Our customers are joiners, roofers and fitters who drive long screws and bolts all day, often one-handed on a ladder. We need a cordless impact driver, sold without a battery, that runs on the packs they already own.

1. Volume: 200,000 a year.
2. Price: lower middle of the market. Cost counts in every piece, but the tool must last in trade use.
3. Battery: our slide-on 18 V pack. It runs between rails 46 mm apart and takes three upright 1 mm contact blades, 8 mm apart. It has its own latch and fuse, and a thermistor on the middle contact. The tool must cut out when the pack is hot or flat.
4. Bits: ISO 1173 E6.3, 6.35 mm hexagon, changed without tools. The tool carries one spare.
5. Output at 18 V: at least 2,500 rpm running free, 2,800 blows a minute, and 140 N m on a hard joint.
6. The steady twist on the user's wrist stays under 3 N m. Users lean on the bit with up to 250 N.
7. The head is at most 165 mm long, and can drive a screw whose axis is 35 mm below a ceiling.
8. Mass under 1.2 kg without the pack. The grip is at most 40 mm wide.
9. One hand controls speed, forward, reverse and a locked setting. The bit stops promptly on release, and the work is lit.
10. It hangs from a belt on either side, and has a wrist strap.
11. It works among dust and chips, and survives 1 m falls onto concrete.
12. Routine wear parts can be changed without opening the housing.
13. We are plastics moulders and metalworkers. Our plastics moulds open in a straight line, without side cores. Assembly is by hand, with simple presses.

**Design reasoning**

**What the brief means in forces**

I design the output for 160 N m and a 300 N push, to leave room above the brief's 140 and 250. I also take 100 N on the trigger, 80 N on the direction control and 50 N on the belt hook. A plain geared drive would put the full tightening torque on the wrist, where 3 N m is allowed. So the torque has to come from blows.

**Fitting the drive into 165 mm**

1. *Motor in the head, in line with the bit.* In the grip, a 42 mm motor with two 3 mm walls needs 48 mm, and 40 is allowed. In line, the head comes to 146 mm.

2. *A bought brushed motor, 300 W at 16,800 rpm.* A brushless one needs its own power electronics, which the price doesn't favour. The cost of this choice is brush wear, so two slotted caps give access to the brushes from outside.

3. *One planetary stage.* Gears of 12, 24 and 60 teeth, module 0.6, give 1 + 60/12 = 6:1, so 16,800/6 = 2,800 rpm. A spur pair of 12 and 72 teeth would set the shafts 25.2 mm apart. With the motor above the bit, its top would lie 46 mm above the bit's axis, and 35 is allowed. Below, it would run into the switch, whose top is 39 mm under the axis.

4. *The spring sits inside the hammer.* It reaches 16 mm into the hammer's back. Moving spring, washer and balls 20 mm back, to the hammer's rear end, would make the head 166 mm long, and 165 is allowed.

**Making blows without twisting the wrist**

5. *Ball cam.* Two 5.5 mm balls run in V-grooves in spindle and hammer. Each V gives 4 mm of rise in 60 degrees, a lead of 24 mm. When the screw resists, the hammer climbs back, clears the anvil, and is thrown forward to strike half a turn later. The Vs are symmetric, so reverse works the same way.

6. *Travel.* The hammer's lugs overlap the anvil's arms by 4.5 mm. A TPU stopper meets the hammer at 7 mm, 1 mm before the cams end.

7. *Spring.* With 3.5 mm wire, 31.5 mm outside diameter and 31 N/mm, it pushes 31 × 9.5 = 294 N as fitted. At 4.5 mm it pushes 434 N, so the hammer lets go at 434 × 0.024/2π = 1.66 N m. At the stopper that is 1.95 N m. A washer on 24 balls lets the hammer turn against the spring.

8. *Anvil.* At 160 N m each arm takes 160/(2 × 0.01575) = 5.1 kN. Where the 9 × 5 mm arm leaves its root fillet, 4.9 mm inside the blow, bending is 5,080 × 4.9/67.5 = 370 MPa. The hollow nose, 11.94 mm across, is the weaker place: if it carries the full torque, it sees 160,000/285 = 560 MPa of shear, before the ball holes are counted. Case-hardening steel gives a hard face over a tough core, but that core yields in shear at about 0.58 × 600 = 350 MPa. So the hollow nose isn't fit for 160 N m: it needs a solid square drive, or a lower torque.

**Keeping grease in and parts in line**

9. *A closed aluminium case.* The housing splits along the tool's axis, so a bearing seat in it would have a seam. A one-piece die-cast case carries the anvil's bronze bush and the ring gear instead. A lip seal and an O-ring close it.

10. *A twist-in gear cover.* It centres motor and spindle bearing together. Three ramped lugs turn 30 degrees and clamp the ring gear, without case screws. The user's push passes through these lugs: 300 N/18 mm² = 17 MPa.

**A shell that opens straight**

11. *Two PA6-GF30 halves, 3 mm thick, with nine screws.* Every opening follows the pull, so no side cores are needed. Ribs cradle the motor and clamp the case.

12. *Soft surfaces where hands and floors touch.* TPE lies 0.7 mm deep in the shell and stands 0.5 mm proud on the grip and 1.1 on the head. A rubber cover shields the nose.

13. *Cooling.* The motor's fan draws air through 2.6 mm slots at the back and blows it out through a steel screen with 1.1 mm holes. The slots would let chips of up to 2.6 mm into the motor, so a second steel band with the same holes covers its four intake windows. It is notched for the brush holders and open at the live tags. Its holes leave about 105 mm² free, against about 80 mm² in the outlets. Fine dust still passes, and small chips can still enter the housing, so the tags of motor and switch and the soldered ends of the blades are to be sleeved; the sleeves aren't in the model yet.

**Everything one hand reaches**

14. *Bit lock.* The user pulls a sleeve 3.3 mm forward. This frees two 3.5 mm balls, which otherwise sit in the bit's groove.

15. *Switch.* A bought 25 A unit covers the motor's rated load of 300/18 = 17 A, or about 22 A at 75% efficiency, and includes speed control, brake, reversing lever and battery cut-off. The trigger moves 8 mm. A slider through the housing moves 3.5 mm each way, and its middle position blocks the trigger. Two LEDs sit behind a lens above the trigger.

16. *Foot.* The rails are 46 mm apart, with three 1 mm brass blades, 8 mm apart, moulded into a plate. Each side has a hook seat and an M3 nut. A rear lug takes the strap and a spare bit, which soft nubs, 6.1 mm apart at the parting, squeeze by 0.25 mm.

**How the pieces are made**

- Housing halves, trigger, slider, lens, stopper, terminal plate: injection moulded, mostly with draft, and cored from hidden sides. The skins are a second shot on the halves.
- Gear cover and brush caps: moulded, then turned on seats and threads.
- Nose cover: press-moulded rubber, with a lip small enough to strip off the core.
- Hammer case: die cast, with bored seats.
- Spindle, hammer: forged, turned, milled, hardened, ground. The anvil is cold forged with its socket.
- Pinion, planets: hobbed and hardened. Ring gear: moulded metal powder, hardened.
- Bit sleeve: turned, hardened, ground. Anvil bush: turned.
- Screens, blades, hook, washers: stamped, with webs wider than the sheet is thick. The hook is hardened and tempered after bending.
- Springs: coiled; the hammer's has ground ends.
- Light board: etched and soldered in a panel.
- Bought: motor, switch, bearing, planet bushes, pins, balls, seals, retaining ring, screws, nuts, strap, shrink sleeves.

**Order of assembly**

1. Press the bushes into the planets and pin these into the spindle.
2. Load the thrust balls and washer into the hammer. Put stopper, spring and hammer on the spindle, press the hammer back and drop in the cam balls.
3. Press bush and seal into the case. Add washer, anvil, spindle unit and ring gear, with grease.
4. Press the bearing into the gear cover. Fit pinion, both screens, cover and O-ring to the motor.
5. Push the motor unit into the case and twist it to its stop.
6. Fit lock balls, sleeve, spring, washer and retaining ring.
7. Press the hook nuts into the halves. Lay drive, switch with trigger and slider, light, terminals and strap in the left half, solder the wires, shrink sleeves over the tags of motor and switch and the blades' ends, and screw on the right half.
8. Add brush caps, nose cover and hook.

**Check against the brief**

1. Volume: processes suit it; output to be tested in a pilot run.
2. Price: not costed. Life: to be tested.
3. Battery: rail and blade sizes met; cut-out to be tested.
4. Bits: met. The socket is 6.42 mm across flats, with the balls 9.5 mm from its floor. The spare bit's hold is to be tested.
5. Free speed: met, 2,800 rpm. Blows: to be tested; I estimate 3,170 a minute on an 18 V pack, but only 2,520 on a nearly flat one. Torque: missed as yet, and what the hammer delivers is still to be tested. The bit has about a sixth of the anvil nose's section modulus, and is likely to break before 140 N m. A thicker shank isn't E6.3, so 140 N m needs a square drive on the anvil, its size still to be worked out. Before release the buyer must choose: that as a second version for bolts, or a lower torque through the hexagon.
6. Wrist: 1.95 N m calculated without friction; to be tested. Push: the cover's lugs hold by calculation, but bearing 6802 takes the same 300 N endways. Its axial rating has to be checked before release, and a heavier bearing fitted if it falls short.
7. Head: met, 146 mm long and 31 mm from axis to top.
8. Mass: met, 1.0 kg. Grip: met, 36 mm wide.
9. Controls: provided; braking and light to be tested.
10. Strap: met. Belt: there is a hook seat on both sides, but the bar at one prong's root is too weak by calculation; the hook's strength in a snag is to be tested. If 50 N catches one 7 × 1.5 mm prong by its tip, 54.5 mm below the bar, it sees 50 × 54.5/2.625 = 1,040 MPa. C45 as stamped would bend open and could drop the tool on someone, so the hook is spring steel, hardened and tempered to a yield point of at least 1,300 MPa. The outer prong stands beside its tongue, though, and twists the 5 × 1.5 mm bar between them: 50 × 54.5/3.1 = 880 MPa of shear, where this steel yields at about 750. The bar must be wider, or the tongue in line with the prong.
11. Dust and falls: to be tested. The intakes are the weak point: fine dust gets through their screen, and small chips can still gather in the housing around it. The screen's cost in cooling has to be tested, also when sawdust clogs it.
12. Wear parts: met for the brushes, bit lock and nose cover, which all come out or off from outside.
13. Straight-opening moulds and hand assembly: met.

The square drive isn't in the model yet: it still has only the hexagon socket at full torque.

Two more points stay open. The hammer spring's stress swings by 8 × 217 × 28/(π × 3.5³) = 360 MPa over full travel, before the coil's curvature is counted, so its fatigue life needs testing first. The hammer also brushes the backs of the anvil's arms as it passes; that wear has to be measured, and the lugs' edges rounded if they chip.

design.py (build123d, millimetres) builds the pieces and their assembly, and ends with product, the parts list, where each made piece names the folder of its shop programs. Its other words: bodies: what moves as one, the first standing still; joins: how the copies of a body hold; joints: a tree, each at 0 in the pose drawn; after: joints that move first; holds_by: the pair that keeps a setting, or hand, or load; flexible: thin and springy; stops: copies that meet at the end of a range; loops: pins that close a linkage; couples: gears, screws, belts and cables; followers: pushed along until they touch; springs: their two ends; cables: drawn only; order: each copy with the way it comes from, and how far; show: about six seconds of the product at work; stands: false if it is held, hung or bolted down; along: threaded on before the wire is fixed; planet: wheels on a carrier; pushed: stays until it is moved on; yearly: how many are made in a year; spec: the ratings, loads, sizes and flows of such a product; tolerances: datums, sizes and fits that matter, by piece. Part 1 of 2:

FILE: design.py
"""Cordless 18 V impact driver, bare tool. x runs along the tool axis from the back of the housing; the right half lies at -y."""

import math
from bisect import bisect
from functools import cache
from itertools import accumulate, pairwise

from build123d import *


AXIS = 200  # height of the tool axis

WALL, RECESS, CHANNEL, CROWN, DRAFT, RIB = 3, 0.7, 1.7, 2, 0.6, 1.5  # panels and the soft skin's bed lie one recess deep
PROUD_HEAD, PROUD_GRIP, GROOVE_FLOOR, BED_PLAY = 1.1, 0.5, 0.2, 0.03  # the soft skin above the hard shell, and over the floor of its bed
BARREL = [  # x, top, bottom, half width, fullness
    (0.8, 10, -10, 7, 2.3), (1, 16, -18, 14, 2.7), (1.6, 22.5, -28, 21.5, 3), (9, 24.5, -33.5, 25, 3), (18, 26.5, -35, 26.5, 2.8), (34, 28, -33.5, 28.5, 2.5),
    (50, 29, -32, 29.5, 2.4), (68, 29.5, -30.5, 30, 2.3), (86, 29, -29, 30, 2.2), (102, 27.5, -28.5, 28.5, 2.1), (126, 24, -26, 25, 2.1)]
HANDLE = [  # from the foot to the crease on the barrel: x and z at the back, x and z at the front, half width, fullness at back and front
    (11, -175, 105, -175, 30.5, 7, 7), (11.5, -165, 105, -166, 30.5, 7, 7), (12.5, -155, 102.5, -158, 30.5, 7, 7), (13, -145, 96, -146.5, 30.5, 6.5, 6),
    (13.5, -138.5, 93, -144, 29.5, 5.5, 5), (14.5, -135, 76, -139.5, 24, 3.5, 3.4), (15.5, -131.5, 58, -136, 18.5, 2.6, 2.4), (16.5, -123, 57.5, -125, 17, 2.4, 2.3),
    (19.5, -108, 60.5, -111, 17, 2.3, 2.3), (22.5, -92, 66, -95, 17.5, 2.3, 2.3), (27, -73, 69, -79, 17.5, 2.3, 2.3), (28.5, -67, 71, -72.5, 17.5, 2.3, 2.4),
    (29.5, -60, 82, -70.5, 17.5, 2.3, 2.7), (30.5, -53, 83, -61, 17.5, 2.3, 2.8), (30.5, -45, 84, -52, 17.5, 2.3, 2.8), (26.5, -39.5, 85, -43, 18, 2.3, 2.8),
    (18, -36, 96, -40.5, 18.5, 2.4, 3), (6.5, -31, 108.5, -40.5, 19.5, 3, 3.2), (4.5, -27.5, 110, -27, 22, 3.6, 3.4), (5, -21, 112, -21, 25, 3.6, 3.8), (7, -10, 125, -12, 28.5, 2.9, 4),
    (8, -5, 125, -4, 28.5, 2.8, 3.4)]
ZIGZAG = [(95.5, 35), (89.5, 19), (108.5, 14.5), (105, -4), (97, -8.5), (104, -21.5), (109, -22), (112, -35), (150, -35), (150, 35)]  # all that lies ahead of the housing
PADS = [  # of the soft skin, on grip, fingers, foot and cheek: x, z, corner radius
    [(-8, 36), (29, 36), (38.5, 17.3), (43, 16.8), (44.8, 12.3), (41, 12.3), (45, 2.6), (48.5, 2.6), (48.5, -2.6), (45.5, -2.6), (42, -12.3), (45.5, -12), (44, -16), (39, -17.3),
     (36.5, -25.5, 2), (63.5, -38.5, 4), (59.5, -63, 3), (39.5, -66, 2), (34.5, -80.5, 4), (48, -96.5, 3), (38.5, -116.5, 6), (8, -130), (-8, -60)],
    [(78, -74), (70, -67.5, 2), (43, -70.3, 2), (39.5, -79, 3), (52.5, -96, 3), (43.5, -114.5, 8), (49.5, -129, 10), (57.5, -134.5), (70, -128)],
    [(-8, -133), (12, -136.5), (16.5, -140.3), (62, -145.5, 100), (86.5, -152.5, 3), (92.5, -174), (-8, -174)],
    [(87, 16.8, 1.5), (105.7, 12.8, 1.5), (103, -2.7, 1.5), (95.5, -7, 1), (85, 12.5, 1.5)]]
LINKS, LINK_WIDTH, LINK_HOLE = [((45, 0), (96, 0)), ((52, -60.5), (52, -73)), ((27, -117.5), (27, -145))], 4, 2.6  # channels inside the shell feed the other pads from the grip's
DIMPLES = [(26, -89, 4), (29, -93.5, 4), (32, -98, 3), (37.3, -94.8, 3), (40.5, -99.5, 2), (37.5, -53.5, 5), (33, -65, 2), (38.5, -37, 1), (36.5, -43, 1), (46.5, -36, 1), (44.5, -41.5, 1),
           (42, -48, 1), (41.5, -57.5, 1), (46, -53, 1), (53, -42.5, 1), (50, -47.5, 1), (49.5, -58.5, 1), (58, -48.5, 1), (54, -54, 1), (54, -104.5, 3), (48.5, -115, 1), (58, -101.5, 3),
           (34.5, -49, 1), (33.5, -57.5, 1), (28, -81, 1), (31.5, -29, 1), (31.5, -34, 1), (25, -32.5, 1), (53.5, -126, 1)]  # x, z, count
DIMPLE_PITCH, GRIP_RAKE, DIMPLE_R, DIMPLE_DEPTH = 8.3, 11, 2, 0.5
VENTS = [(21, 4, (14.5, 36), [(15.5, 21), (22.5, 34.5)]), (13.2, 3, (-5, 50), [(13, 21), (22.5, 33), (34.5, 38.5)]), (5.4, 0.5, (-5, 50), [(31.5, 35), (36.5, 41)])]  # z at the back, slope, groove, windows
GROOVE_WIDTH, VENT_WIDTH, BARE_SPAN, BRUSH_X, BRUSH_Y, CAP_D, RIM_D, RIM_Y = 4, 2.6, (3.5, 9), 20.5, 25.5, 16, 20.8, 29  # the shell lies bare between the windows, and at the back of the long grooves
BLOCKS, BLOCK_FOOT, BLOCK_HEIGHT, NOTCHES = [(47, 55.7), (63, 70.5), (77, 86)], 23.5, 1.2, (12, 19, 26)
PANELS = [  # label, chin, arrow, crease, and the louvres ahead of both fan outlets
    [(51, 14.3), (82, 14.5), (92.5, -6), (51.5, -12)], [(86, -27.5), (89, -35.5), (112, -35.3), (112, -25.5), (103, -23.8)], [(66.5, -25), (66.5, -27.3), (75, -26.8), (75, -25.8)],
    [(63, -19.3), (94.5, -8), (95, -9.5), (63.5, -20.3)], [(53, 21.5), (61.5, 20.5), (61.5, 16.2), (53, 16.2)], [(62.5, 20.4), (67, 19.7), (67, 16), (62.5, 16.2)], [(68, 19.5), (73, 18.7), (72, 15.8), (68, 16)],
    [(52.5, -13.8), (55.3, -20.5), (62.5, -18), (60, -12.5)], [(61.2, -12.3), (63.5, -17.5), (67.5, -16), (65.5, -11.5)], [(66.7, -11.3), (68.6, -15.5), (74.5, -13.3), (72.5, -10.5)]]
FINGER_CREASE, FOOT_PANEL, FOOT_PANEL_Y = [(47.5, -81.5), (62.5, -99.5), (63.5, -98), (48.2, -80.8)], (-18, 20.5, -15.3, -11), 30.4
OUTLETS = [[(54.3, 20.7), (59.5, 20.1), (59, 16.8), (53.8, 16.8)], [(54.3, -14.3), (58.5, -13.7), (60.5, -18), (56.2, -19.4)]]
TRIGGER_BAY = [(112, -39.7), (78.5, -39.7, 6), (74.8, -56, 25), (80, -67.5), (112, -67.5)]
SCREWS = [(7, 19, 13, 12), (8, -24, 13, 16), (60, -25, 13, 19.5), (95.5, -30, 13, 15), (34, -90, 13, 12), (57.5, -87.5, 13, 11), (90, -149.5, 13, 24.5), (58, 26, 9.5, 7.5), (6.5, -148, 9.5, 6.5)]  # x, z, length, pilot depth
SCREW_D, SCREW_SEAT, PILOT_D, BOSS_D, SPIGOT_D, SPIGOT_H = 2.9, {13: 4.5, 9.5: 3.5}, 2.3, 6.4, 5, 1.5  # the head's seat goes by the screw's length
FOOT = Pos(48.5, 0, -150) * Rot(0, 2.5, 0)  # hook screw, and the slope of the battery rails
SOLE, CEILING, RAIL_Y, HOOK_SLOT, HOOK_SEAT, NUT_SEAT = -17.5, -7.5, 23, 9.5, 29, 27  # for the maker's own slide-on battery, which carries its fuse and thermistor
LUG, LUG_HALF, LUG_SKIN, BIT_HOLE = [(24, -137), (15.5, -137), (11, -142.5), (-2, -143.3), (-2, -166), (24, -169)], 8, PROUD_GRIP + RECESS, (5, -159.5)
BIT_AF, BIT_GRIP, BIT_NUB, BIT_DRAFT = 6.5, 6.1, 2.4, 3  # two nubs of the soft skin grip a spare ISO 1173 bit, 6.35 across flats

# Drive: places along the axis
MOTOR_X, MOTOR_LENGTH, MOTOR_D, MOTOR_FACE, MOTOR_BOSS, MOTOR_SCREW_R, SHAFT_D, SHAFT_END_D = 12, 50.5, 42, 2.5, 17.5, 17, 5, 3.2
SCREEN_X, SCREEN_WIDTH, SCREEN_SHEET, SCREEN_HOLE, SCREEN_ROWS, SCREEN_COLUMNS, SCREEN_STEP = 52.9, 9.4, 0.3, 1.1, 4, 80, 4.4  # step in degrees
INTAKE_X, INTAKE_END, INTAKE_GAP = 13.5, 40.9, 18  # screen over the motor's intake windows, open below at the live tags
CASE_X, SPINDLE_X, GEAR_X, HAMMER_X, ANVIL_X, BUSH_X, SLEEVE_X = 65, 65.5, 73.1, 113, 113.5, 119.6, 130.7
MODULE, PRESSURE, SUN, PLANET, RING, SHIFT, BACKLASH, PLANETS, TOOTH_LEAD = 0.6, 20, 12, 24, 60, 0.3, 0.04, 3, 0.6
ORBIT, PLANET_WIDTH, PINION_WIDTH, PIN_D, PIN_LENGTH = MODULE * (SUN + PLANET) / 2, 6, 7, 3, 9.8
PINION_BORE, PIN_HOLE, PLANET_BORE = SHAFT_END_D - 0.02, PIN_D - 0.02, 6  # H6 on the motor's h5 shaft; H7 for an ISO 2795 bush, which comes r7
RING_X, RING_D, RING_WIDTH, KEY_WIDTH, KEY_R, KEYS, KEY_TURN = 72.8, 42, 6.7, 6, 21.9, 4, 45
MOUTH_R, LAND_R, GLAND_R, GLAND_WIDTH, COLLAR_X, CRUSH = 22.6, 22.3, 21.5, 1.4, 82.5, 0.03  # gland for an O-ring 43 x 1
GLAND_LEAD, GLAND_TAPER, GLAND_ROUND = 0.6, math.radians(20), 0.2  # the O-ring slides onto the gear cover over this lead-in, to ISO 3601-2
LOCKS, LOCK_WIDTH, LOCK_R, LOCK_FROM, LOCK_TO, LOCK_TURN, LOCK_RAMP, FIN_WIDTH, FIN_AT = 3, 10, 23.6, 66.5, 68, 30, 0.3, 3, 60  # bayonet of the gear cover
POCKET_D, POCKET_AT, POCKET_FROM, POCKET_WIDTH = 27, 16.9, 7.5, 6.2
CAM_BALL, CAM_CUTTER, CAM_R, CAM_DEPTH, CAM_TURN, CAM_RISE = 5.5, 6, 6.75, 5, 60, 4  # turn and rise of each leg of a V
HAMMER_D, HAMMER_LENGTH, HUB_LENGTH, BORE_D, LUG_HEIGHT, LUG_ANGLE, LUG_BORE, ARM_WIDTH, ARM_FILLET, HUB_D = 38, 23, 14, 13, 5, 38, 25, 9, 3.5, 20
TRACK_R, CHANNEL_WIDTH, CHANNEL_FLOOR, RACE_R, RACE_DEPTH, THRUST_BALL, THRUST_BALLS = 14, 5, 3, 2, 0.5, 3.5, 24
STOPPER_X, STOPPER_BORE, HAMMER_TRAVEL = 81.5, 12.6, 7  # the stopper is stretched onto the spindle, and the hammer meets it 1 before the cams end
SOCKET_AF, SOCKET_FLOOR, LOCK_BALL, LOCK_BALL_R, BALL_HOLE, BALL_SEAT = 6.42, 10.5, 3.5, 4.25, 3.6, 3.4  # for ISO 1173 E6.3 bits
LOCK_Z, CLIP_Z, CLIP_D, CLIP_WIDTH, SLEEVE_TRAVEL, SLEEVE_D, SLEEVE_GROOVES = SOCKET_FLOOR + 9.5, 29.7, 11, 1.1, 3.3, 19, (9.9, 11.7, 13.5)
RAMP_R, RAMP = 6.95, math.tan(math.radians(30))  # the sleeve's cone presses the lock balls in, and comes to rest on the anvil's
WASHERS = {"thrust": (23.6, 32.6, 1), "anvil": (16.1, 25, 0.8), "sleeve": (12.1, 15.8, 0.8)}  # bore, outside, thickness
THRUST_X = HAMMER_X - CHANNEL_FLOOR + RACE_DEPTH - THRUST_BALL - WASHERS["thrust"][2]
SPRINGS = {"hammer": (3.5, 31.5, 2.25, 34, THRUST_X - STOPPER_X), "sleeve": (0.8, 14.2, 2, 14, 8.4)}  # wire, outside, active coils, free and fitted length
# Turned outlines: radius, place along the piece's axis
SPINDLE = [(7.2, 0), (7.495, 0.3), (7.495, 5), (8.75, 5), (8.75, 5.5), (14, 5.5), (14, 14), (16, 14), (16, 16), (6.48, 16), (6.48, 47.7), (6.3, 47.9), (3.98, 47.9), (3.98, 51.8), (3.5, 52.3)]  # it slides into bearing 6802; the anvil bears on the greased shoulder
SPINDLE_BORE, ANVIL_BORE, LEAD_IN, ROOT_R = (11, POCKET_FROM + POCKET_WIDTH), (8, 4.5), 0.5, 1  # bores: diameter, depth
ANVIL = [(6.98, LUG_HEIGHT), *((r, SLEEVE_X - ANVIL_X + (RAMP_R - r) / RAMP) for r in (6.98, 5.97)), (5.97, 31.3), (5.75, 31.5)]
SOCKET_MOUTH = [(3.9, ANVIL[-1][1]), (3.75, CLIP_Z), (3.1, CLIP_Z - 0.8)]  # leads the bit in
SLEEVE_OUT = [(8.75, 0), (8.75, 7.6), (SLEEVE_D / 2, 8.4), (SLEEVE_D / 2, 14.7), (8.8, 15.4)]
SLEEVE_IN = [(8, 15.4), (8, 8.4), (7.3, 8.4), (7.3, 3.3), (6.15, 3.3), (6.15, (RAMP_R - 6.15) / RAMP), (RAMP_R, 0)]
BUSH_BORE, BUSH_D, BUSH_LENGTH, SEAL_WIDTH = 14.03, 20, 7.5, 3  # the bush's seat also takes a shaft seal 14 x 20 x 3
SEAL_X, FRONT_X = BUSH_X + BUSH_LENGTH, BUSH_X + BUSH_LENGTH + SEAL_WIDTH
BUSH = [(BUSH_BORE / 2, 0), (BUSH_D / 2 + 0.03, 0), (BUSH_D / 2 + 0.03, BUSH_LENGTH - 0.8), (BUSH_D / 2 - 0.2, BUSH_LENGTH), (BUSH_BORE / 2, BUSH_LENGTH)]
CASE_OUT = [(25, CASE_X), (25, COLLAR_X), (23, COLLAR_X + 0.4), (22.6, 112.5), (21.8, 113.3), (21.8, 115), (22.4, 115.5), (21.7, 116.6), (21.6, 120), (19.5, 122), (14, 122.4), (13, 123.5), (12.8, FRONT_X - 1), (12, FRONT_X - 0.2), (BUSH_D / 2, FRONT_X)]
CASE_IN = [CASE_OUT[-1], (BUSH_D / 2, BUSH_X), (18.7, BUSH_X), (19.7, BUSH_X - 1), (20.6, RING_X + RING_WIDTH), (RING_D / 2 + 0.1, RING_X + RING_WIDTH), (RING_D / 2 + 0.1, RING_X), (LAND_R, RING_X),
           (LAND_R, LOCK_TO + 0.9), (MOUTH_R, LOCK_TO), (LOCK_R, LOCK_TO), (LOCK_R, LOCK_FROM), (MOUTH_R, LOCK_FROM), (MOUTH_R, CASE_X + 0.4), (MOUTH_R + 0.2, CASE_X)]
COVER_BACK, COVER_FLOOR, LUG_FROM, LUG_TO, COVER_END = MOTOR_X + MOTOR_LENGTH - CASE_X, 0.2, LOCK_FROM - CRUSH - CASE_X, LOCK_TO - 0.1 - CASE_X, RING_X - CASE_X
COVER = [(MOTOR_BOSS / 2 + 0.01, COVER_BACK), (21.35, COVER_BACK), (21.4, 0), (LAND_R - 0.05, 0), (LAND_R - 0.01, LUG_TO), (LAND_R - 0.01, COVER_END - GLAND_WIDTH), (GLAND_R, COVER_END - GLAND_WIDTH),
         (GLAND_R, COVER_END - GLAND_LEAD), (GLAND_R - GLAND_LEAD * math.tan(GLAND_TAPER), COVER_END),
         (20.05, COVER_END), (19.95, COVER_FLOOR), (14.05, COVER_FLOOR), (13.95, 5.5), (12.2, 5.5), (11.96, 5), (11.96, 0.5), (10.8, 0.5), (10.8, COVER_FLOOR), (MOTOR_BOSS / 2 + 0.01, COVER_FLOOR)]  # press seat for bearing 6802
NOSE_OUT = [(29.4, 88), (28.5, 101), (26.6, 113), (23.3, 122), (19.6, 130.5), (17.4, 134.2), (13.5, 135.5)]
NOSE_IN = [(9.7, 135.5), (9.7, 130.5), (11.6, 130.5), (11.8, 133), (15, 132.3), (17.5, 128), (20.3, 122), *CASE_OUT[8:2:-1], (22.95, 88)]
NOSE_PADS = [([(95, 13.8), (126, 13.3), (124.5, 32), (95, 32)], 12), ([(95, -3), (123.5, -3.5), (117, -32), (95, -32)], 0)]  # side view, and the y from which each reaches out
PAD_FROM, PAD_SLOPE, BAND = 103, 0.06, 3.3  # the pads rise out of the cover toward the front
CAP = [(0, -7.5), (5.4, -7.5), (6, -6.9), (6, -3), (5.2, -3), (5.2, 0), (CAP_D / 2, 0), (CAP_D / 2 - 0.1, 2.6), (CAP_D / 2 - 0.6, 3.1), (0, 3.1)]  # thread M12 x 1

# Controls and fittings
SWITCH_X, SWITCH_Z, SWITCH_SIZE, SWITCH_TOP, PLUNGER_D, LEVER_X, LEVER_ARM = 64.5, -52, (25, 16, 27), 13, 6, 50, 20
PLUNGER_END, SWITCH_TAGS = 12, [(-15, 2.5, -16), (-11, -2.5, -16), (-22.5, 2.5, 14), (-22.5, -2.5, 14), (-2.5, 6.5, 13), (-7, 6.5, 13), (-7, 2.5, -16)]  # battery, motor, light, thermistor
FORK, BARB_D = Vector(76, 11.7, -37.4), 6.3  # fork for the light's wires, barbs of the plunger
TRIGGER_X, TRIGGER_TRAVEL, TRIGGER_WIDTH, TRIGGER_TOP, TRIGGER_BOTTOM, TRIGGER_RIB = 74.1, 8, 18, 12, -15.2, 12
TRIGGER_FACE = [(24.5, 13), (23.3, 10.8), (20.3, 8.9), (16.8, 5), (15, -2), (16, -8.3), (17.2, -12), (12, -16.5)]  # its upper tip is blunt
TRIGGER_CROWN = [(-9.5, 4.3), (-8.5, 2.7), (-7, 1.4), (-4, 0.4), (0, 0), (4, 0.4), (7, 1.4), (8.5, 2.7), (9.5, 4.3)]  # y, and how far the face falls back there
TRIGGER_STOP = Vector(TRIGGER_X + TRIGGER_RIB + 0.1, SWITCH_Z + TRIGGER_TOP + 0.2)  # where its rib lands on the housing
SLIDER, SLIDER_SPAN, SLIDER_RADII, SLIDER_HALF, SLIDER_TRAVEL, SLIDER_STOP = Pos(68.3, 0, -32.7) * Rot(0, -6, 0), 13.5, (3.3, 2.3), 24.5, 3.5, 14
LIGHT_X, LIGHT_Z, BOARD_SIZE, BOARD_PADS, LENS_D, LENS_TIP = 101.3, -32.5, (12, 6, 1), [(3, 1.3), (3, -1.3)], 4.4, 112
PLATE_X, PLATE_SIDE, PLATE_PAD, PLATE_THICK, BLADE_Y, BLADE_SHEET = -14, 32, 26, 2, 8, 1
NUT_HEIGHT, EAR_Y, EAR_WIDTH, EAR_THICK, EAR_HEIGHT = 4, 22, 8, 1.8, 8.2  # ears of the terminal plate back the hook nuts
BLADE, BLADE_HOLES, BLADE_HOLE = [(-4, 9), (-4, -0.8), (-8, -0.8), (-8, -10), (6, -10), (8, -8), (8, -0.8), (4, -0.8), (4, 9)], [(0, 0.1), (0, 6)], 2
HOOK_SHEET, HOOK_R, HOOK_Y, HOOK_LENGTH, HOOK_TIP, HOOK_FLARE, HOOK_PRONG = 1.5, 2.5, 43, 47, 8, 20, 7
HOOK_PRONGS = [(-18.5, -22.5), (8, 11.5)]  # middle of each at its root and at its knee
HOOK_TONGUE, HOOK_REACH, HOOK_BAR, HOOK_TAB, HOOK_HOLE, HOOK_STRAIGHT = (9, 16.5), 20.5, (34, 39), 10, 3.4, 5
FERRULE, FERRULE_LENGTH, CORD_D, WEBBING = Pos(-6, 0, -152.3) * Rot(0, 211, 0), 13.5, 2, (10, 1.2)
STRAP_LOOP = [(-21, 0), (-30, 6), (-35, 26), (-26, 48), (0, 57), (33, 59), (49, 56), (36, 53), (10, 49), (-6, 28), (-12, 6)]
STRAP_LAY, STRAP_END = Pos(-21, 0, -177) * Rot(0, 12.5, 0) * Pos(21, 0, 0), [(-45, 1), (30, 1), (59, -6.5, 2), (30, -11), (-45, -11)]


def polar(r, angle, z=0):
    return Vector(r * math.cos(math.radians(angle)), r * math.sin(math.radians(angle)), z)


def mix(a, b, t):
    return [u + (v - u) * t for u, v in zip(a, b)]


def outline(points, radius=0, grow=0):
    """A closed polygon, grown all round, with rounded corners."""
    wire = Wire.make_polygon(points)
    face = Face(wire.offset_2d(grow, Kind.INTERSECTION) if grow else wire)
    return face.fillet_2d(radius, face.vertices()) if radius else face

def rounded(points):
    """A closed polygon; a third number is that corner's radius."""
    face = outline([p[:2] for p in points])
    for x, z, radius in (p for p in points if len(p) > 2):
        face = face.fillet_2d(radius, [face.vertices().sort_by_distance((x, z, 0))[0]])
    return face


def box(x0, x1, z0, z1):
    return [(x0, z0), (x1, z0), (x1, z1), (x0, z1)]


def hexagon(across_flats, x=0, z=0):
    return [tuple(polar(across_flats / math.sqrt(3), 30 + 60 * k) + Vector(x, z)) for k in range(6)]


def prism(side_view, near=0, far=40, draft=DRAFT, true=None):
    """A side view drawn out from the parting, from y = -near to -far. It is true to size at y = -true, and widens outward by the draft."""
    face = side_view if isinstance(side_view, Face) else outline(side_view)
    solid = Solid.extrude(Plane.XZ.offset(near) * face, (0, near - far, 0))
    sides = [f for f in solid.faces() if abs(f.normal_at().Y) < 0.5]
    return solid.draft(sides, Plane.XZ.offset(near if true is None else true), -draft) if draft else solid

def peg(x, z, d, near=0, far=40, draft=DRAFT):
    return Solid.make_cone(d / 2, d / 2 + (far - near) * math.tan(math.radians(draft)), far - near, Plane((x, -near, z), (1, 0, 0), (0, -1, 0)))


def turned(profile):
    """A solid of revolution about z."""
    return Solid.revolve(Plane.XZ * outline(profile), 360, Axis.Z)


def drilled(d, depth, angle=140):
    """A blind hole up from z = 0, with the drill's point."""
    return turned([(0, 0), (d / 2, 0), (d / 2, depth), (0, depth + d / 2 / math.tan(math.radians(angle / 2)))])


ALONG_X = Rot(0, 90, 0)


def eased(rows, step=4):
    """Rows at even steps on the smooth curves that the given rows guide."""
    for _ in range(4):
        rows = [rows[0], *(mix(a, b, t) for a, b in pairwise(rows) for t in (0.25, 0.75)), rows[-1]]
    run = [0, *accumulate(math.dist(a[:5], b[:5]) for a, b in pairwise(rows))]
    count = round(run[-1] / step)
    spots = [(bisect(run, s := run[-1] * k / count) - 1, s) for k in range(count)]
    return [*(mix(rows[i], rows[i + 1], (s - run[i]) / (run[i + 1] - run[i])) for i, s in spots), rows[-1]]


def arch(x0, z0, x1, z1, half, n0, n1):
    """Half a section, from one point of the parting round to the other."""
    points = []
    for way in (polar(1, 9 * k) for k in range(21)):
        n = n0 + (n1 - n0) * (1 - way.X) / 2
        p = way / (abs(way.X) ** n + abs(way.Y) ** n) ** (1 / n)
        x, z = mix((x0, z0), (x1, z1), (1 - p.X) / 2)
        points.append(Vector(x, -half * p.Y, z))
    return points


def lofted(rows, depth):
    """The right half of a smooth body, crowned for draft, so deep under its surface."""
    net, grid = [arch(*row) for row in eased(rows)], []
    for i, line in enumerate(net):
        before, after, points = net[max(i - 1, 0)], net[min(i + 1, len(net) - 1)], []
        for k, p in enumerate(line):
            inward = (after[k] - before[k]).cross(line[k + 1] - line[k - 1] if 0 < k < 20 else Vector(0, k - 10, 0)).normalized()
            points.append(p + inward * depth - Vector(inward.X, 0, inward.Z) * p.Y * math.tan(math.radians(CROWN)))
        if i in (0, len(net) - 1):
            flat = (points[20] - points[0]).cross(points[10] - points[0]).normalized()
            points = [p - flat * (p - points[0]).dot(flat) for p in points]
        grid.append([points[0] * 2 - points[1], *points, points[20] * 2 - points[19]])
    surface = Face.make_surface_from_array_of_points(grid, 0.06, min_deg=3)
    start, back, end, front = surface.edges()
    ends = [Face(Wire([edge, Edge.make_line(edge @ 1, edge @ 0)])) for edge in (start, end)]
    return Solid(Shell([surface, *ends, Face.make_surface_from_curves(back, front.reversed())])).split(Plane.XZ)


@cache
def barrel(depth):
    return lofted([(x, top, x, bottom, half, n, n) for x, top, bottom, half, n in BARREL], depth)


@cache
def body(depth, head=None):
    """Barrel, handle and lug, so deep under the hard shell's surface; the barrel may have a depth of its own."""
    with BuildPart() as whole:
        add([barrel(head or depth), lofted(HANDLE, depth)])
        if depth <= RECESS:
            lug = prism(outline(LUG, 4 - depth, -depth), 0, LUG_HALF - depth, -CROWN)
            add(lug.fillet(1.5 - depth, lug.faces().sort_by(Axis.Y)[0].edges()))
    return whole.part


def skin_spot(x, z):
    """Place and normal on the soft skin's surface."""
    return min(body(-PROUD_GRIP, -PROUD_HEAD).find_intersection_points(Axis((x, 0, z), (0, -1, 0))), key=lambda hit: hit[0].Y)


def vent(z, slope, span, side, width):
    return [(x, side * (z - x * math.tan(math.radians(slope)) + edge)) for x, edge in box(*span, -width / 2, width / 2)]


def slider_section(play=0):
    back, front = (r + play for r in SLIDER_RADII)
    touch = math.degrees(math.acos((back - front) / SLIDER_SPAN))
    a, b, c, d = (polar(r, way * touch) + Vector(x, 0) for x, r, way in ((0, back, 1), (0, back, -1), (SLIDER_SPAN, front, -1), (SLIDER_SPAN, front, 1)))
    return Face(Wire([Edge.make_three_point_arc(a, (-back, 0), b), Edge.make_line(b, c), Edge.make_three_point_arc(c, (SLIDER_SPAN + front, 0), d), Edge.make_line(d, a)]))


def bit_nubs(grow=0):
    """A strip down each upright flat of the bit hole."""
    x, z = BIT_HOLE
    return [outline(box(x + way * (BIT_GRIP / 2 - grow), x + way * (BIT_GRIP / 2 + LUG_SKIN), z - BIT_NUB / 2 - grow, z + BIT_NUB / 2 + grow)[::way]) for way in (1, -1)]


def hook_seat(rim=0):
    return outline(box(-5.3, 5.3, -5.5, 20), 5.2 + rim, rim)


def link_strips(grow=0):
    reach = LINK_WIDTH / 2 + grow
    return [prism(box(x0 - reach, x1 + reach, z1 - reach, z0 + reach), -1, 40, -DRAFT, -skin_spot(x0, z0)[0].Y) for (x0, z0), (x1, z1) in LINKS]


@cache
def channels(play=0):
    return Compound(link_strips()) & Pos(0, -play, 0) * body(CHANNEL)


def link_holes():
    return [peg(x, z, LINK_HOLE, -skin_spot(x, z)[0].Y - 2 * WALL) for link in LINKS for x, z in link]


@cache
def pad_zones():
    grip, finger, foot, cheek = map(rounded, PADS)
    grip -= [outline(vent(z, slope, BARE_SPAN, side, GROOVE_WIDTH - 0.8)) for z, slope, *_ in VENTS[1:] for side in (1, -1)]
    grip -= [outline(vent(z, slope, (windows[0][0] + 2, windows[-1][1] - 2), side, VENT_WIDTH - 0.3)) for z, slope, _, windows in VENTS for side in (1, -1)]
    return Compound([*(prism(pad.face(), -1, true=15) for pad in (grip, finger, cheek)), prism(foot, -1, true=15) - FOOT * prism(hook_seat(0.5), -2, 41, -DRAFT, HOOK_SEAT)])


def skin_bed(play=0):
    """All that lies over the floor on which the soft skin is moulded."""
    return pad_zones() - (Pos(0, play, 0) * body(RECESS) - [prism(nub, -1, 10, BIT_DRAFT, 0) for nub in bit_nubs(0.3)])


@cache
def skin_top():
    """The soft skin's surface, with its grooves, notches and dimples, and the rim round the brush cap."""
    grooves = [prism(vent(z, slope, span, side, GROOVE_WIDTH), 7, true=25) for z, slope, span, _ in VENTS for side in (1, -1)]
    notches = [prism(box(x, x + 1.5, 24, 35), -1, 15, CROWN) for x in NOTCHES]
    places = [Vector(x, 0, z) + Vector(0, 0, -k * DIMPLE_PITCH).rotate(Axis.Y, GRIP_RAKE) for x, z, count in DIMPLES for k in range(count)]
    dimples = [Solid.make_sphere(DIMPLE_R, Plane(p + normal * (DIMPLE_R - DIMPLE_DEPTH))) for p, normal in (skin_spot(p.X, p.Z) for p in places)]
    with BuildPart() as top:
        add(body(-PROUD_GRIP, -PROUD_HEAD))
        add([Compound(grooves + notches) - barrel(-GROOVE_FLOOR), prism(FINGER_CREASE, 5, true=15) - lofted(HANDLE, -GROOVE_FLOOR)], mode=Mode.SUBTRACT)
        add(peg(BRUSH_X, 0, RIM_D, 22, RIM_Y, -CROWN))
        add([*dimples, FOOT * prism(outline(box(*FOOT_PANEL), 2), FOOT_PANEL_Y, draft=CROWN)], mode=Mode.SUBTRACT)
    return top.part


@cache
def shell_top():
    """The hard shell's surface, with the blocks of its ridge and its sunk panels."""
    with BuildPart() as top:
        add(body(0))
        add(barrel(-BLOCK_HEIGHT) & Compound([prism(outline(box(*span, BLOCK_FOOT, 40), 1.5), -1, 23, -3, 20) for span in BLOCKS]))
        add(Compound([prism(p, 5, true=25) for p in PANELS]) - body(RECESS), mode=Mode.SUBTRACT)
    return top.part


@cache
def openings():
    """What is cut through shell and skin alike."""
    controls = [prism(ZIGZAG, -1), prism(rounded(TRIGGER_BAY), -1), SLIDER * prism(slider_section(0.15), 10), peg(BRUSH_X, 0, CAP_D + 0.3, 18)]
    air = [*(prism(vent(z, slope, span, side, VENT_WIDTH), 12, true=25) for z, slope, _, windows in VENTS for span in windows for side in (1, -1)), *(prism(p, 12, true=25) for p in OUTLETS)]
    mouth = prism([(-41, SOLE - 4), (-38, SOLE), (44.5, SOLE), (48, SOLE + 4), (47.5, CEILING + 0.5), (90, CEILING + 0.5), (90, -35), (-41, -35)], -1, true=15)
    tongues = [prism(box(way * (HOOK_TONGUE[0] - 0.2), way * (HOOK_TONGUE[1] + 0.2), HOOK_SLOT - 0.85, HOOK_SLOT + 0.85), 18) for way in (1, -1)]
    hook = prism(hook_seat(), HOOK_SEAT).fuse(peg(0, 0, 3.4, NUT_SEAT - 1), prism(box(-17, 17, HOOK_SLOT - 1, HOOK_SLOT + 1), 23.5), *tongues)
    bit = prism((outline(hexagon(BIT_AF, *BIT_HOLE)) - bit_nubs()).face(), -1, 10, BIT_DRAFT, 0)
    return [*controls, *air, FOOT * mouth, FOOT * hook, bit]


def screw_holes(left):
    return [] if left else [peg(x, z, 6, SCREW_SEAT[length]).fuse(peg(x, z, SCREW_D + 0.2, -1, SCREW_SEAT[length])) for x, z, length, _ in SCREWS]


def passages():
    """For trigger, lens and the strap's cord: open to the parting, they run out through the wall."""
    back, z0, z1 = TRIGGER_X - TRIGGER_TRAVEL + 0.9, SWITCH_Z + TRIGGER_BOTTOM - 0.2, TRIGGER_STOP.Y
    trigger = prism([(back, z0), (100, z0), (100, z1), (TRIGGER_STOP.X, z1), (TRIGGER_STOP.X, z1 + 5), (back, z1 + 5)], 0, TRIGGER_WIDTH / 2 + 0.25, -DRAFT, 9)
    lens = (Pos(LIGHT_X, 0, LIGHT_Z) * ALONG_X * Solid.make_cylinder(LENS_D / 2 + 0.1, 12)).split(Plane.XZ)
    return [trigger, lens, prism([(-5, -153), (11.8, -153), (11.8, -144), (7, -139), (-5, -139)], 0, CORD_D / 2 + 0.3, -DRAFT) - peg(*SCREWS[-1][:2], 5.6, -1)]


@cache
def shared_room():
    """The inside of a half, with the ribs that hold drive, switch, light and terminals"""
    seats = [(MOTOR_X - 4.6, -16, 7.1), (41, -26, MOTOR_D / 2 + 0.1), (SCREEN_X - RIB - 0.2, SWITCH_Z + SWITCH_TOP + 3.2, MOTOR_D / 2 + 0.1),
             (CASE_X - RIB, -18, 21.7), (74, -20, CASE_OUT[0][0] - CRUSH), (CASE_OUT[2][1], -20, CASE_OUT[2][0] - CRUSH)]  # the screws clamp the case in the last two
    cradles = [prism(box(x, x + RIB, z, 35), -1, true=23) - Pos(x - 1, 0, 0) * ALONG_X * Solid.make_cylinder(r, 4) for x, z, r in seats]
    back, top, bottom, stop = SWITCH_X - SWITCH_SIZE[0], SWITCH_Z + SWITCH_TOP, SWITCH_Z + SWITCH_TOP - SWITCH_SIZE[2], TRIGGER_X - TRIGGER_TRAVEL - 0.1
    switch = prism(box(back - 0.1, SWITCH_X + 0.1, bottom - 0.1, top + 0.1), 0, SWITCH_SIZE[1] / 2 + 0.1, -DRAFT, 8)
    grid = [prism(rib, 4.5) - switch for rib in (box(25, stop, -45, -45 + RIB), box(25, stop, -61, -61 + RIB), box(44, 44 + RIB, bottom - 2, top + 2), box(58, 58 + RIB, bottom - 2, -44))]
    gaps = link_strips(0.2)
    ribs = [rib - gaps for rib in (*cradles, *grid, *(prism(box(10, 70, z, z + RIB), 6) for z in (-104, -122)))]
    fork = prism(box(FORK.X, FORK.X + RIB, FORK.Z - 2.2, FORK.Z + 2.2), FORK.Y - 2) - prism(box(FORK.X - 1, FORK.X + 3, FORK.Z - 0.9, FORK.Z + 0.9), 0, FORK.Y + 0.5, -DRAFT, FORK.Y)  # for the light's wires
    collars = [peg(BRUSH_X, 0, CAP_D + 3.6, MOTOR_D / 2 + 0.6), SLIDER * prism(outline(box(-6, 17.5, -4.8, 4.8), 4), SLIDER_STOP), prism(box(LIGHT_X - 3, LIGHT_X + 12, LIGHT_Z - 4.5, LIGHT_Z + 4.5), -1, true=6)]
    windows = [prism(box(PLATE_X - PLATE_PAD / 2, PLATE_X + PLATE_PAD / 2, -12, 0), -2, PLATE_PAD / 2 + 0.1, -DRAFT, 15), prism(box(28, 36, -12, 0), -2, 10, -DRAFT)]  # terminal plate, battery latch
    foot = [prism(box(-45, 60, CEILING, CEILING + 1.8), -1, true=15) - windows, *(prism(box(x, x + RIB, CEILING + 2.1 + PLATE_THICK, 13), 11) for x in (PLATE_X - 13, PLATE_X + 4.5)),
            prism(box(-45, 42, SOLE - 2, SOLE + 3), RAIL_Y), peg(0, 0, 9.6, NUT_SEAT - 2.6), prism(box(-9.5, 9.5, HOOK_SLOT - 2.6, HOOK_SLOT + 2.6), 21.5)]
    trigger_stop = prism(box(TRIGGER_STOP.X - 1, TRIGGER_STOP.X + 2.5, TRIGGER_STOP.Y - 1, TRIGGER_STOP.Y + 2.4), -1, true=0)
    light = [prism(box(LIGHT_X - 0.1, LIGHT_X + 3.8, LIGHT_Z - 3.1, LIGHT_Z + 3.1), 0, BOARD_SIZE[0] / 2 + 0.1, -DRAFT, 6), prism(box(LIGHT_X - 5, LIGHT_X, LIGHT_Z - 4.8, LIGHT_Z + 2.3), 0, 5, -DRAFT),
             prism(box(LIGHT_X + 0.5, LIGHT_X + 2.5, LIGHT_Z - 2.6, LIGHT_Z + 2.9), 0, 9.5, -DRAFT)]
    ends = [prism(box(120, 130, -35, 35), -1), prism(box(0, 110, -180, -172), -1)]  # the mouths of barrel and foot are opened later
    with BuildPart() as room:
        add(body(WALL))
        add([*ends, *ribs, fork, *collars, *(FOOT * rib for rib in foot), trigger_stop], mode=Mode.SUBTRACT)
        add([*light, FOOT * prism(hexagon(5.41), 22, NUT_SEAT, 0), prism(box(10.5, 13.3, -163, -144), 0, LUG_HALF - WALL, -1)])  # pockets for light and nut, and in the lug
    return room.part


@cache
def room(left):
    screen = (Pos(SCREEN_X + 0.3, 0, 0) * ALONG_X * Solid.make_cylinder(MOTOR_D / 2 + 0.5, SCREEN_WIDTH + 0.4)).split(Plane.XZ)
    holes = [peg(x, z, PILOT_D, 0, depth, -0.5) for x, z, _, depth in SCREWS] if left else [peg(x, z, SPIGOT_D + 0.15, 0, SPIGOT_H + 0.2, -DRAFT) for x, z, *_ in SCREWS[:-2]]
    with BuildPart() as bossed:
        add(shared_room())
        add([peg(x, z, BOSS_D if left and x > MOTOR_X else BOSS_D + 2.6, -1) for x, z, *_ in SCREWS[:-1]], mode=Mode.SUBTRACT)
        add([screen, *holes])
    return bossed.part


def spigots():
    """Rings on the left half's bosses that find the right half's"""
    return [peg(x, z, SPIGOT_D - 0.05, -SPIGOT_H, 0) - peg(x, z, PILOT_D + 0.05, -2, 1, -0.5) for x, z, *_ in SCREWS[:-2]]


def sided(shape, left):
    return shape.mirror(Plane.XZ) if left else shape


@cache
def bare_shell():
    return shell_top() - skin_bed(BED_PLAY)


def walled(outside, inside):
    """The wall between a half's outside and its inside, closed by their rim on the parting."""
    outer, inner = ([f for f in shape.faces().filter_by(Plane.XZ) if abs(f.center().Y) < 0.01] for shape in (outside, inside))
    return Solid(Shell([*(f for f in outside.faces() + inside.faces() if f not in outer + inner), *(Sketch(outer) - inner).faces()]))


def make_housing(left):
    with BuildPart() as half:
        add(walled(bare_shell(), room(left) + channels(BED_PLAY)))
        add([*openings(), *passages(), *link_holes(), *screw_holes(left)], mode=Mode.SUBTRACT)
        if left:
            add(spigots())
    return sided(half.part, left)


@cache
def shared_skin():
    with BuildPart() as skin:
        add(skin_bed())
        add(channels() + link_holes() - body(WALL))
        add(skin_top(), mode=Mode.INTERSECT)
        add([*openings(), *passages()], mode=Mode.SUBTRACT)
    return skin.part


def make_skin(left):
    return sided(shared_skin() - screw_holes(left), left)


def case_outside():
    """Barrel, with the zigzag rib that shows between housing and nose cover."""
    with BuildPart() as case:
        add(ALONG_X * turned([(0, CASE_X), *CASE_OUT, (0, CASE_OUT[-1][1])]))
        band = prism(outline(ZIGZAG, 0, -0.1), 0, 30, -1) - prism(outline(ZIGZAG, 0, -BAND), 0, 30, 1)
        band &= ALONG_X * turned([(21, 88), *((r - 0.8, x) for r, x in NOSE_OUT[:4]), (21, NOSE_OUT[3][1])])
        add([band, band.mirror(Plane.XZ)])
    return case.part


def case_slot(r, width, end, sweep=0):
    """It widens by the sweep, in degrees, on one side."""
    with BuildPart() as slot:
        with BuildSketch(Plane.XY.offset(CASE_X - 1)):
            add(outline([Vector(x, way * width / 2).rotate(Axis.Z, sweep * (way > 0)) for x, way in ((16, -1), (30, -1), (30, 1), (16, 1))]))
            Circle(r, mode=Mode.INTERSECT)
        extrude(amount=end - CASE_X + 1)
        draft(slot.faces().filter_by(GeomType.PLANE).filter_by(Plane.XY, reverse=True), Plane.XY.offset(end), DRAFT)
    return slot.part

def case_slots():
    """Keyways for the ring gear, the ways in for the gear cover's lugs, and the sector whose end stops its fin"""
    keyway, entry = case_slot(KEY_R + 0.15, KEY_WIDTH + 0.3, RING_X + RING_WIDTH), case_slot(LOCK_R, LOCK_WIDTH + 1, LOCK_TO)
    slots = [*(Rot(0, 0, KEY_TURN + 360 / KEYS * k) * keyway for k in range(KEYS)), *(Rot(0, 0, LOCK_TURN + 360 / LOCKS * k) * entry for k in range(LOCKS))]
    return [ALONG_X * slot for slot in (*slots, Rot(0, 0, FIN_AT) * case_slot(LOCK_R, FIN_WIDTH, LOCK_TO, LOCK_TURN + 1))]


def make_hammer_case():
    with BuildPart() as case:
        add(case_outside())
        add(ALONG_X * turned([(0, CASE_IN[0][1]), *CASE_IN, (0, CASE_X)]), mode=Mode.SUBTRACT)
        add(case_slots(), mode=Mode.SUBTRACT)
    return case.part


def nose_solid(slope=0):
    """The nose cover's outside, solid."""
    with BuildPart() as nose:
        with BuildSketch():
            with BuildLine():
                curve = Spline([(x, r + slope * (x - PAD_FROM)) for r, x in NOSE_OUT])
                Polyline(curve @ 1, (NOSE_OUT[-1][1], 0), (NOSE_OUT[0][1], 0), curve @ 0)
            make_face()
        revolve(axis=Axis.X)
    return nose.part


def across(side_view):
    return Pos(0, 40, 0) * prism(side_view, 0, 80, 0)


def nose_outside():
    pads = [prism(outline(pad, 2), near, 40, 0) for pad, near in NOSE_PADS]
    return nose_solid() + [nose_solid(PAD_SLOPE) & (pad + pad.mirror(Plane.XZ)) for pad in pads]


def nose_room():
    return ALONG_X * turned([(0, NOSE_IN[0][1]), *NOSE_IN, (0, NOSE_IN[-1][1])])


def make_nose_cover():
    with BuildPart() as cover:
        add(nose_outside())
        add(across(outline(ZIGZAG, 0, -BAND)), mode=Mode.INTERSECT)
        add(nose_room(), mode=Mode.SUBTRACT)
    return cover.part


def make_gear_cover():
    """Centres motor and spindle in the case. Its ramped lugs draw it against the ring gear as it is twisted to the stop"""
    half = LOCK_WIDTH / 2
    lug = Solid.extrude(Plane.YZ.offset(LOCK_R - 3) * outline([(-half, LUG_FROM + LOCK_RAMP), (-half / 3, LUG_FROM), (half, LUG_FROM), (half, LUG_TO), (-half, LUG_TO)]), (3, 0, 0))
    with BuildPart() as cover:
        add(turned(COVER))
        fillet(cover.faces().filter_by(GeomType.CONE).sort_by(Axis.Z)[-1].edges().filter_by(GeomType.CIRCLE), GLAND_ROUND)
        with PolarLocations(0, LOCKS):
            add(lug)
        with PolarLocations(LOCK_R - 1, 1, FIN_AT):
            Box(3, FIN_WIDTH, LUG_TO, align=(Align.CENTER, Align.CENTER, Align.MIN))
        Cylinder(LOCK_R - 0.1, 3 * COVER_END, mode=Mode.INTERSECT)
        with PolarLocations(MOTOR_SCREW_R, 2):
            Hole(1.6)
    return cover.part


def screen_holes():
    """Angle round the band, and place across it."""
    pitch = math.radians(SCREEN_STEP) * MOTOR_D / 2
    return [(SCREEN_STEP * (k + 1), SCREEN_WIDTH / 2 + pitch * (row - (SCREEN_ROWS - 1) / 2)) for k in range(SCREEN_COLUMNS) for row in range(SCREEN_ROWS)]


def make_vent_screen():
    """An open band round the motor's fan windows, behind all four outlets."""
    with BuildPart() as band:
        with BuildSketch(Plane.XZ):
            add(outline(box(MOTOR_D / 2, MOTOR_D / 2 + SCREEN_SHEET, 0, SCREEN_WIDTH)))
        revolve(revolution_arc=SCREEN_STEP * (SCREEN_COLUMNS + 1))
        with Locations([Rot(0, 0, angle) * Pos(MOTOR_D / 2, 0, z) * ALONG_X for angle, z in screen_holes()]):
            Cylinder(SCREEN_HOLE / 2, 1, mode=Mode.SUBTRACT)
    return band.part


def make_intake_screen():
    """An open band round the motor's intake windows. It sits between the brush holders, which its notches run past, and a rib of the housing"""
    length, pitch = INTAKE_END - INTAKE_X, math.radians(SCREEN_STEP) * MOTOR_D / 2
    holes = [(45 + 90 * k + SCREEN_STEP * column, BRUSH_X - INTAKE_X + pitch * (row - 2.5)) for k in range(4) for column in range(-2, 3) for row in range(6)]
    with BuildPart() as band:
        add(turned(box(MOTOR_D / 2, MOTOR_D / 2 + SCREEN_SHEET, 0, length)))
        with Locations((MOTOR_D / 2, 0, length / 2)):
            Box(10, INTAKE_GAP, length + 2, mode=Mode.SUBTRACT)
        Box(CAP_D + 0.4, 2 * MOTOR_D, 2 * (BRUSH_X + CAP_D / 2 + 0.1 - INTAKE_X), mode=Mode.SUBTRACT)
        with Locations([Rot(0, 0, angle) * Pos(MOTOR_D / 2, 0, z) * ALONG_X for angle, z in holes]):
            Cylinder(SCREEN_HOLE / 2, 1, mode=Mode.SUBTRACT)
    return band.part


def teeth(count, shift, backlash=BACKLASH, tip=1, root=1.25):
    """The outline of an involute gear, with a tooth on x."""
    angle, pitch = math.radians(PRESSURE), MODULE * count / 2
    base, outer, inner = pitch * math.cos(angle), pitch + MODULE * (tip + shift), pitch - MODULE * (root - shift)

    def flank(r, way):
        roll = math.acos(min(base / r, 1))
        return polar(r, way * math.degrees((math.pi / 2 + 2 * shift * math.tan(angle) - backlash / MODULE) / count + math.tan(angle) - angle - math.tan(roll) + roll))

    foot = max(base, inner)
    tooth = [Edge.make_three_point_arc(*(flank(r, way) for r in (foot, (foot + outer) / 2, outer))) for way in (1, -1)]
    tooth += [Edge.make_line(flank(inner, way), flank(foot, way)) for way in (1, -1) if foot > inner]
    tooth += [Edge.make_line(flank(outer, -1), flank(outer, 1)), Edge.make_line(flank(inner, 1), flank(inner, -1).rotate(Axis.Z, 360 / count))]
    return Face(Wire([edge.rotate(Axis.Z, 360 / count * k) for k in range(count) for edge in tooth]))


def make_gear(count, shift, width, bore):
    """Pinion or planet, with its teeth chamfered in front"""
    with BuildPart() as gear:
        with BuildSketch():
            add(teeth(count, shift))
            Circle(bore / 2, mode=Mode.SUBTRACT)
        extrude(amount=width)
        tip = MODULE * (count / 2 + 1 + shift)
        add(turned([(tip - TOOTH_LEAD - 1, width + 1), (tip + 1, width + 1), (tip + 1, width - TOOTH_LEAD - 1)]), mode=Mode.SUBTRACT)
    return gear.part


def make_pinion():
    return make_gear(SUN, SHIFT, PINION_WIDTH, PINION_BORE)


def make_planet():
    return make_gear(PLANET, -SHIFT, PLANET_WIDTH, PLANET_BORE)


def make_ring_gear():
    with BuildPart() as ring:
        with BuildSketch():
            with PolarLocations(RING_D / 2, KEYS, KEY_TURN):
                Rectangle(4, KEY_WIDTH)
            Circle(KEY_R, mode=Mode.INTERSECT)
            Circle(RING_D / 2)
            add(teeth(RING, -SHIFT, -BACKLASH, 1.25, 0.75), rotation=180 / RING, mode=Mode.SUBTRACT)
        extrude(amount=RING_WIDTH)
    return ring.part


def cam_leg(apex, way, hand):
    """The cutter's path along one leg of a V: hand is -1 on the spindle, whose legs run back, and 1 in the hammer. It lies off the ball's own path by the ball's play."""
    z = HAMMER_X - CAM_DEPTH - (SPINDLE_X if hand < 0 else HAMMER_X) + 0.18 * hand
    return Edge.make_three_point_arc(*(polar(CAM_R - 0.15 * hand, apex + way * CAM_TURN * t, z + hand * CAM_RISE * t) for t in (0, 0.5, 1)))


def cam_groove(path):
    return Solid.sweep(Face(Wire.make_circle(CAM_CUTTER / 2, Plane(path @ 0, z_dir=path % 0))), path)


def make_spindle():
    """Planet carrier, spring seat and cam shaft"""
    with BuildPart() as spindle:
        add(turned([(0, 0), *SPINDLE, (0, SPINDLE[-1][1])]))
        add(drilled(*SPINDLE_BORE), mode=Mode.SUBTRACT)
        with BuildSketch(Plane.XY.offset(POCKET_FROM)):
            with PolarLocations(POCKET_AT, PLANETS):
                Circle(POCKET_D / 2)
        extrude(amount=POCKET_WIDTH, mode=Mode.SUBTRACT)
        with PolarLocations(ORBIT, PLANETS):
            Hole(PIN_HOLE / 2)
        for apex in (0, 180):
            legs = [cam_leg(apex, way, -1) for way in (1, -1)]
            with Locations(legs[0] @ 0, legs[0] @ 1, legs[1] @ 1):
                Sphere(CAM_CUTTER / 2 + 0.03, mode=Mode.SUBTRACT)
            for leg in legs:
                add(cam_groove(leg), mode=Mode.SUBTRACT)
    return spindle.part


def lug_outline():
    """A hammer lug on +x: its faces lie flat on the anvil's arms."""
    tip = Vector(ARM_WIDTH / 2 / math.sin(math.radians(LUG_ANGLE)), 0)
    return [tip, tip + polar(25, -LUG_ANGLE), tip + polar(25, LUG_ANGLE)]


def make_hammer():
    """z = 0 is the face between its lugs"""
    reach = CAM_CUTTER / 2 + 0.03
    with BuildPart() as hammer:
        add(turned([(BORE_D / 2, 0), (HAMMER_D / 2, 0), (HAMMER_D / 2, 0.5 - HAMMER_LENGTH), (HAMMER_D / 2 - 0.5, -HAMMER_LENGTH), (TRACK_R + CHANNEL_WIDTH / 2, -HAMMER_LENGTH),
                    (TRACK_R + CHANNEL_WIDTH / 2, -CHANNEL_FLOOR), (TRACK_R - CHANNEL_WIDTH / 2, -CHANNEL_FLOOR), (TRACK_R - CHANNEL_WIDTH / 2, -HUB_LENGTH), (BORE_D / 2, -HUB_LENGTH)]))
        with Locations((0, 0, RACE_DEPTH - CHANNEL_FLOOR - RACE_R)):
            Torus(TRACK_R, RACE_R, mode=Mode.SUBTRACT)
        with BuildSketch():
            with PolarLocations(0, 2, 90):
                add(outline(lug_outline()))
            Circle(HAMMER_D / 2, mode=Mode.INTERSECT)
            Circle(LUG_BORE / 2, mode=Mode.SUBTRACT)
        extrude(amount=LUG_HEIGHT)
        plunge = Solid.make_cylinder(reach, 10) + Solid.make_sphere(reach, angle2=0)
        for apex in (0, 180):
            legs = [cam_leg(apex, way, 1) for way in (1, -1)]
            add([Pos(p) * Rot(0, 0, apex + 180) * plunge for p in (legs[0] @ 0, legs[0] @ 1, legs[1] @ 1)], mode=Mode.SUBTRACT)
            for leg, start in zip(legs, (apex, apex - CAM_TURN)):
                wall = Rot(0, 0, start) * Solid.make_cylinder(CAM_R - 0.15 + reach, 12, Plane.XY.offset(-11), CAM_TURN)
                add(wall.split(Plane(leg @ 0, z_dir=leg.normal() * math.copysign(1, leg.normal().Z))), mode=Mode.SUBTRACT)
                add(cam_groove(leg), mode=Mode.SUBTRACT)
    return hammer.part


def anvil_head():
    with BuildSketch() as head:
        Rectangle(2 * HAMMER_D, ARM_WIDTH)
        Circle(HAMMER_D / 2, mode=Mode.INTERSECT)
        Circle(HUB_D / 2)
        fillet(head.vertices().filter_by(lambda v: abs(v.X) < HUB_D / 2), ARM_FILLET)
    return head.sketch.face()


def make_anvil():
    """z = 0 is the back of its arms. The bit seats on the floor of a cold-forged socket"""
    length, spot = ANVIL[-1][1], ANVIL_BORE[0] / 2 + LEAD_IN
    with BuildPart() as anvil:
        extrude(anvil_head(), LUG_HEIGHT)
        add(turned([(0, LUG_HEIGHT), *ANVIL, (0, length)]))
        fillet(anvil.edges().filter_by(lambda e: e.is_closed).sort_by(Axis.Z)[0], ROOT_R)
        add(turned(box(CLIP_D / 2, 7, CLIP_Z, CLIP_Z + CLIP_WIDTH)), mode=Mode.SUBTRACT)
        add([drilled(*ANVIL_BORE), Solid.make_cone(spot, 0, spot), turned([(0, length), *SOCKET_MOUTH, (0, SOCKET_MOUTH[-1][1])])], mode=Mode.SUBTRACT)
        with BuildSketch(Plane.XY.offset(SOCKET_FLOOR)):
            RegularPolygon(SOCKET_AF / 2, 6, major_radius=False)
        extrude(amount=length, mode=Mode.SUBTRACT)
        add([Pos(0, 10 * way, LOCK_Z) * Rot(90 * way, 0, 0) * drilled(BALL_HOLE, 10 - BALL_SEAT, 118) for way in (1, -1)], mode=Mode.SUBTRACT)
    return anvil.part


def make_anvil_bush():
    """Pressed into the case, and greased from inside it"""
    with BuildPart() as bush:
        add(turned(BUSH))
    return bush.part


def make_bit_sleeve():
    with BuildPart() as sleeve:
        add(turned(SLEEVE_OUT + SLEEVE_IN))
        with Locations([(0, 0, z) for z in SLEEVE_GROOVES]):
            Torus(SLEEVE_D / 2 + 0.1, 0.5, mode=Mode.SUBTRACT)
    return sleeve.part


def make_stopper():
    """Elastic buffer that centres the hammer spring, and catches the hammer before the cams end"""
    bore, foot, height = STOPPER_BORE / 2, TRACK_R - 2, HAMMER_X - HUB_LENGTH - HAMMER_TRAVEL - STOPPER_X
    with BuildPart() as stopper:
        add(turned([(bore, 0), (foot, 0), (foot - 0.1, 2.5), (foot - 1.5, height), (bore, height)]))
    return stopper.part


def make_ring(bore, outside, height):
    """A washer, bush or bearing ring, or the room that a coil spring takes."""
    with BuildPart() as ring:
        with BuildSketch():
            Circle(outside / 2)
            Circle(bore / 2, mode=Mode.SUBTRACT)
        extrude(amount=height)
    return ring.part


def make_washer(name):
    return make_ring(*WASHERS[name])


def make_spring(name):
    wire, outside, _, _, fitted = SPRINGS[name]
    return make_ring(outside - 2 * wire, outside, fitted)
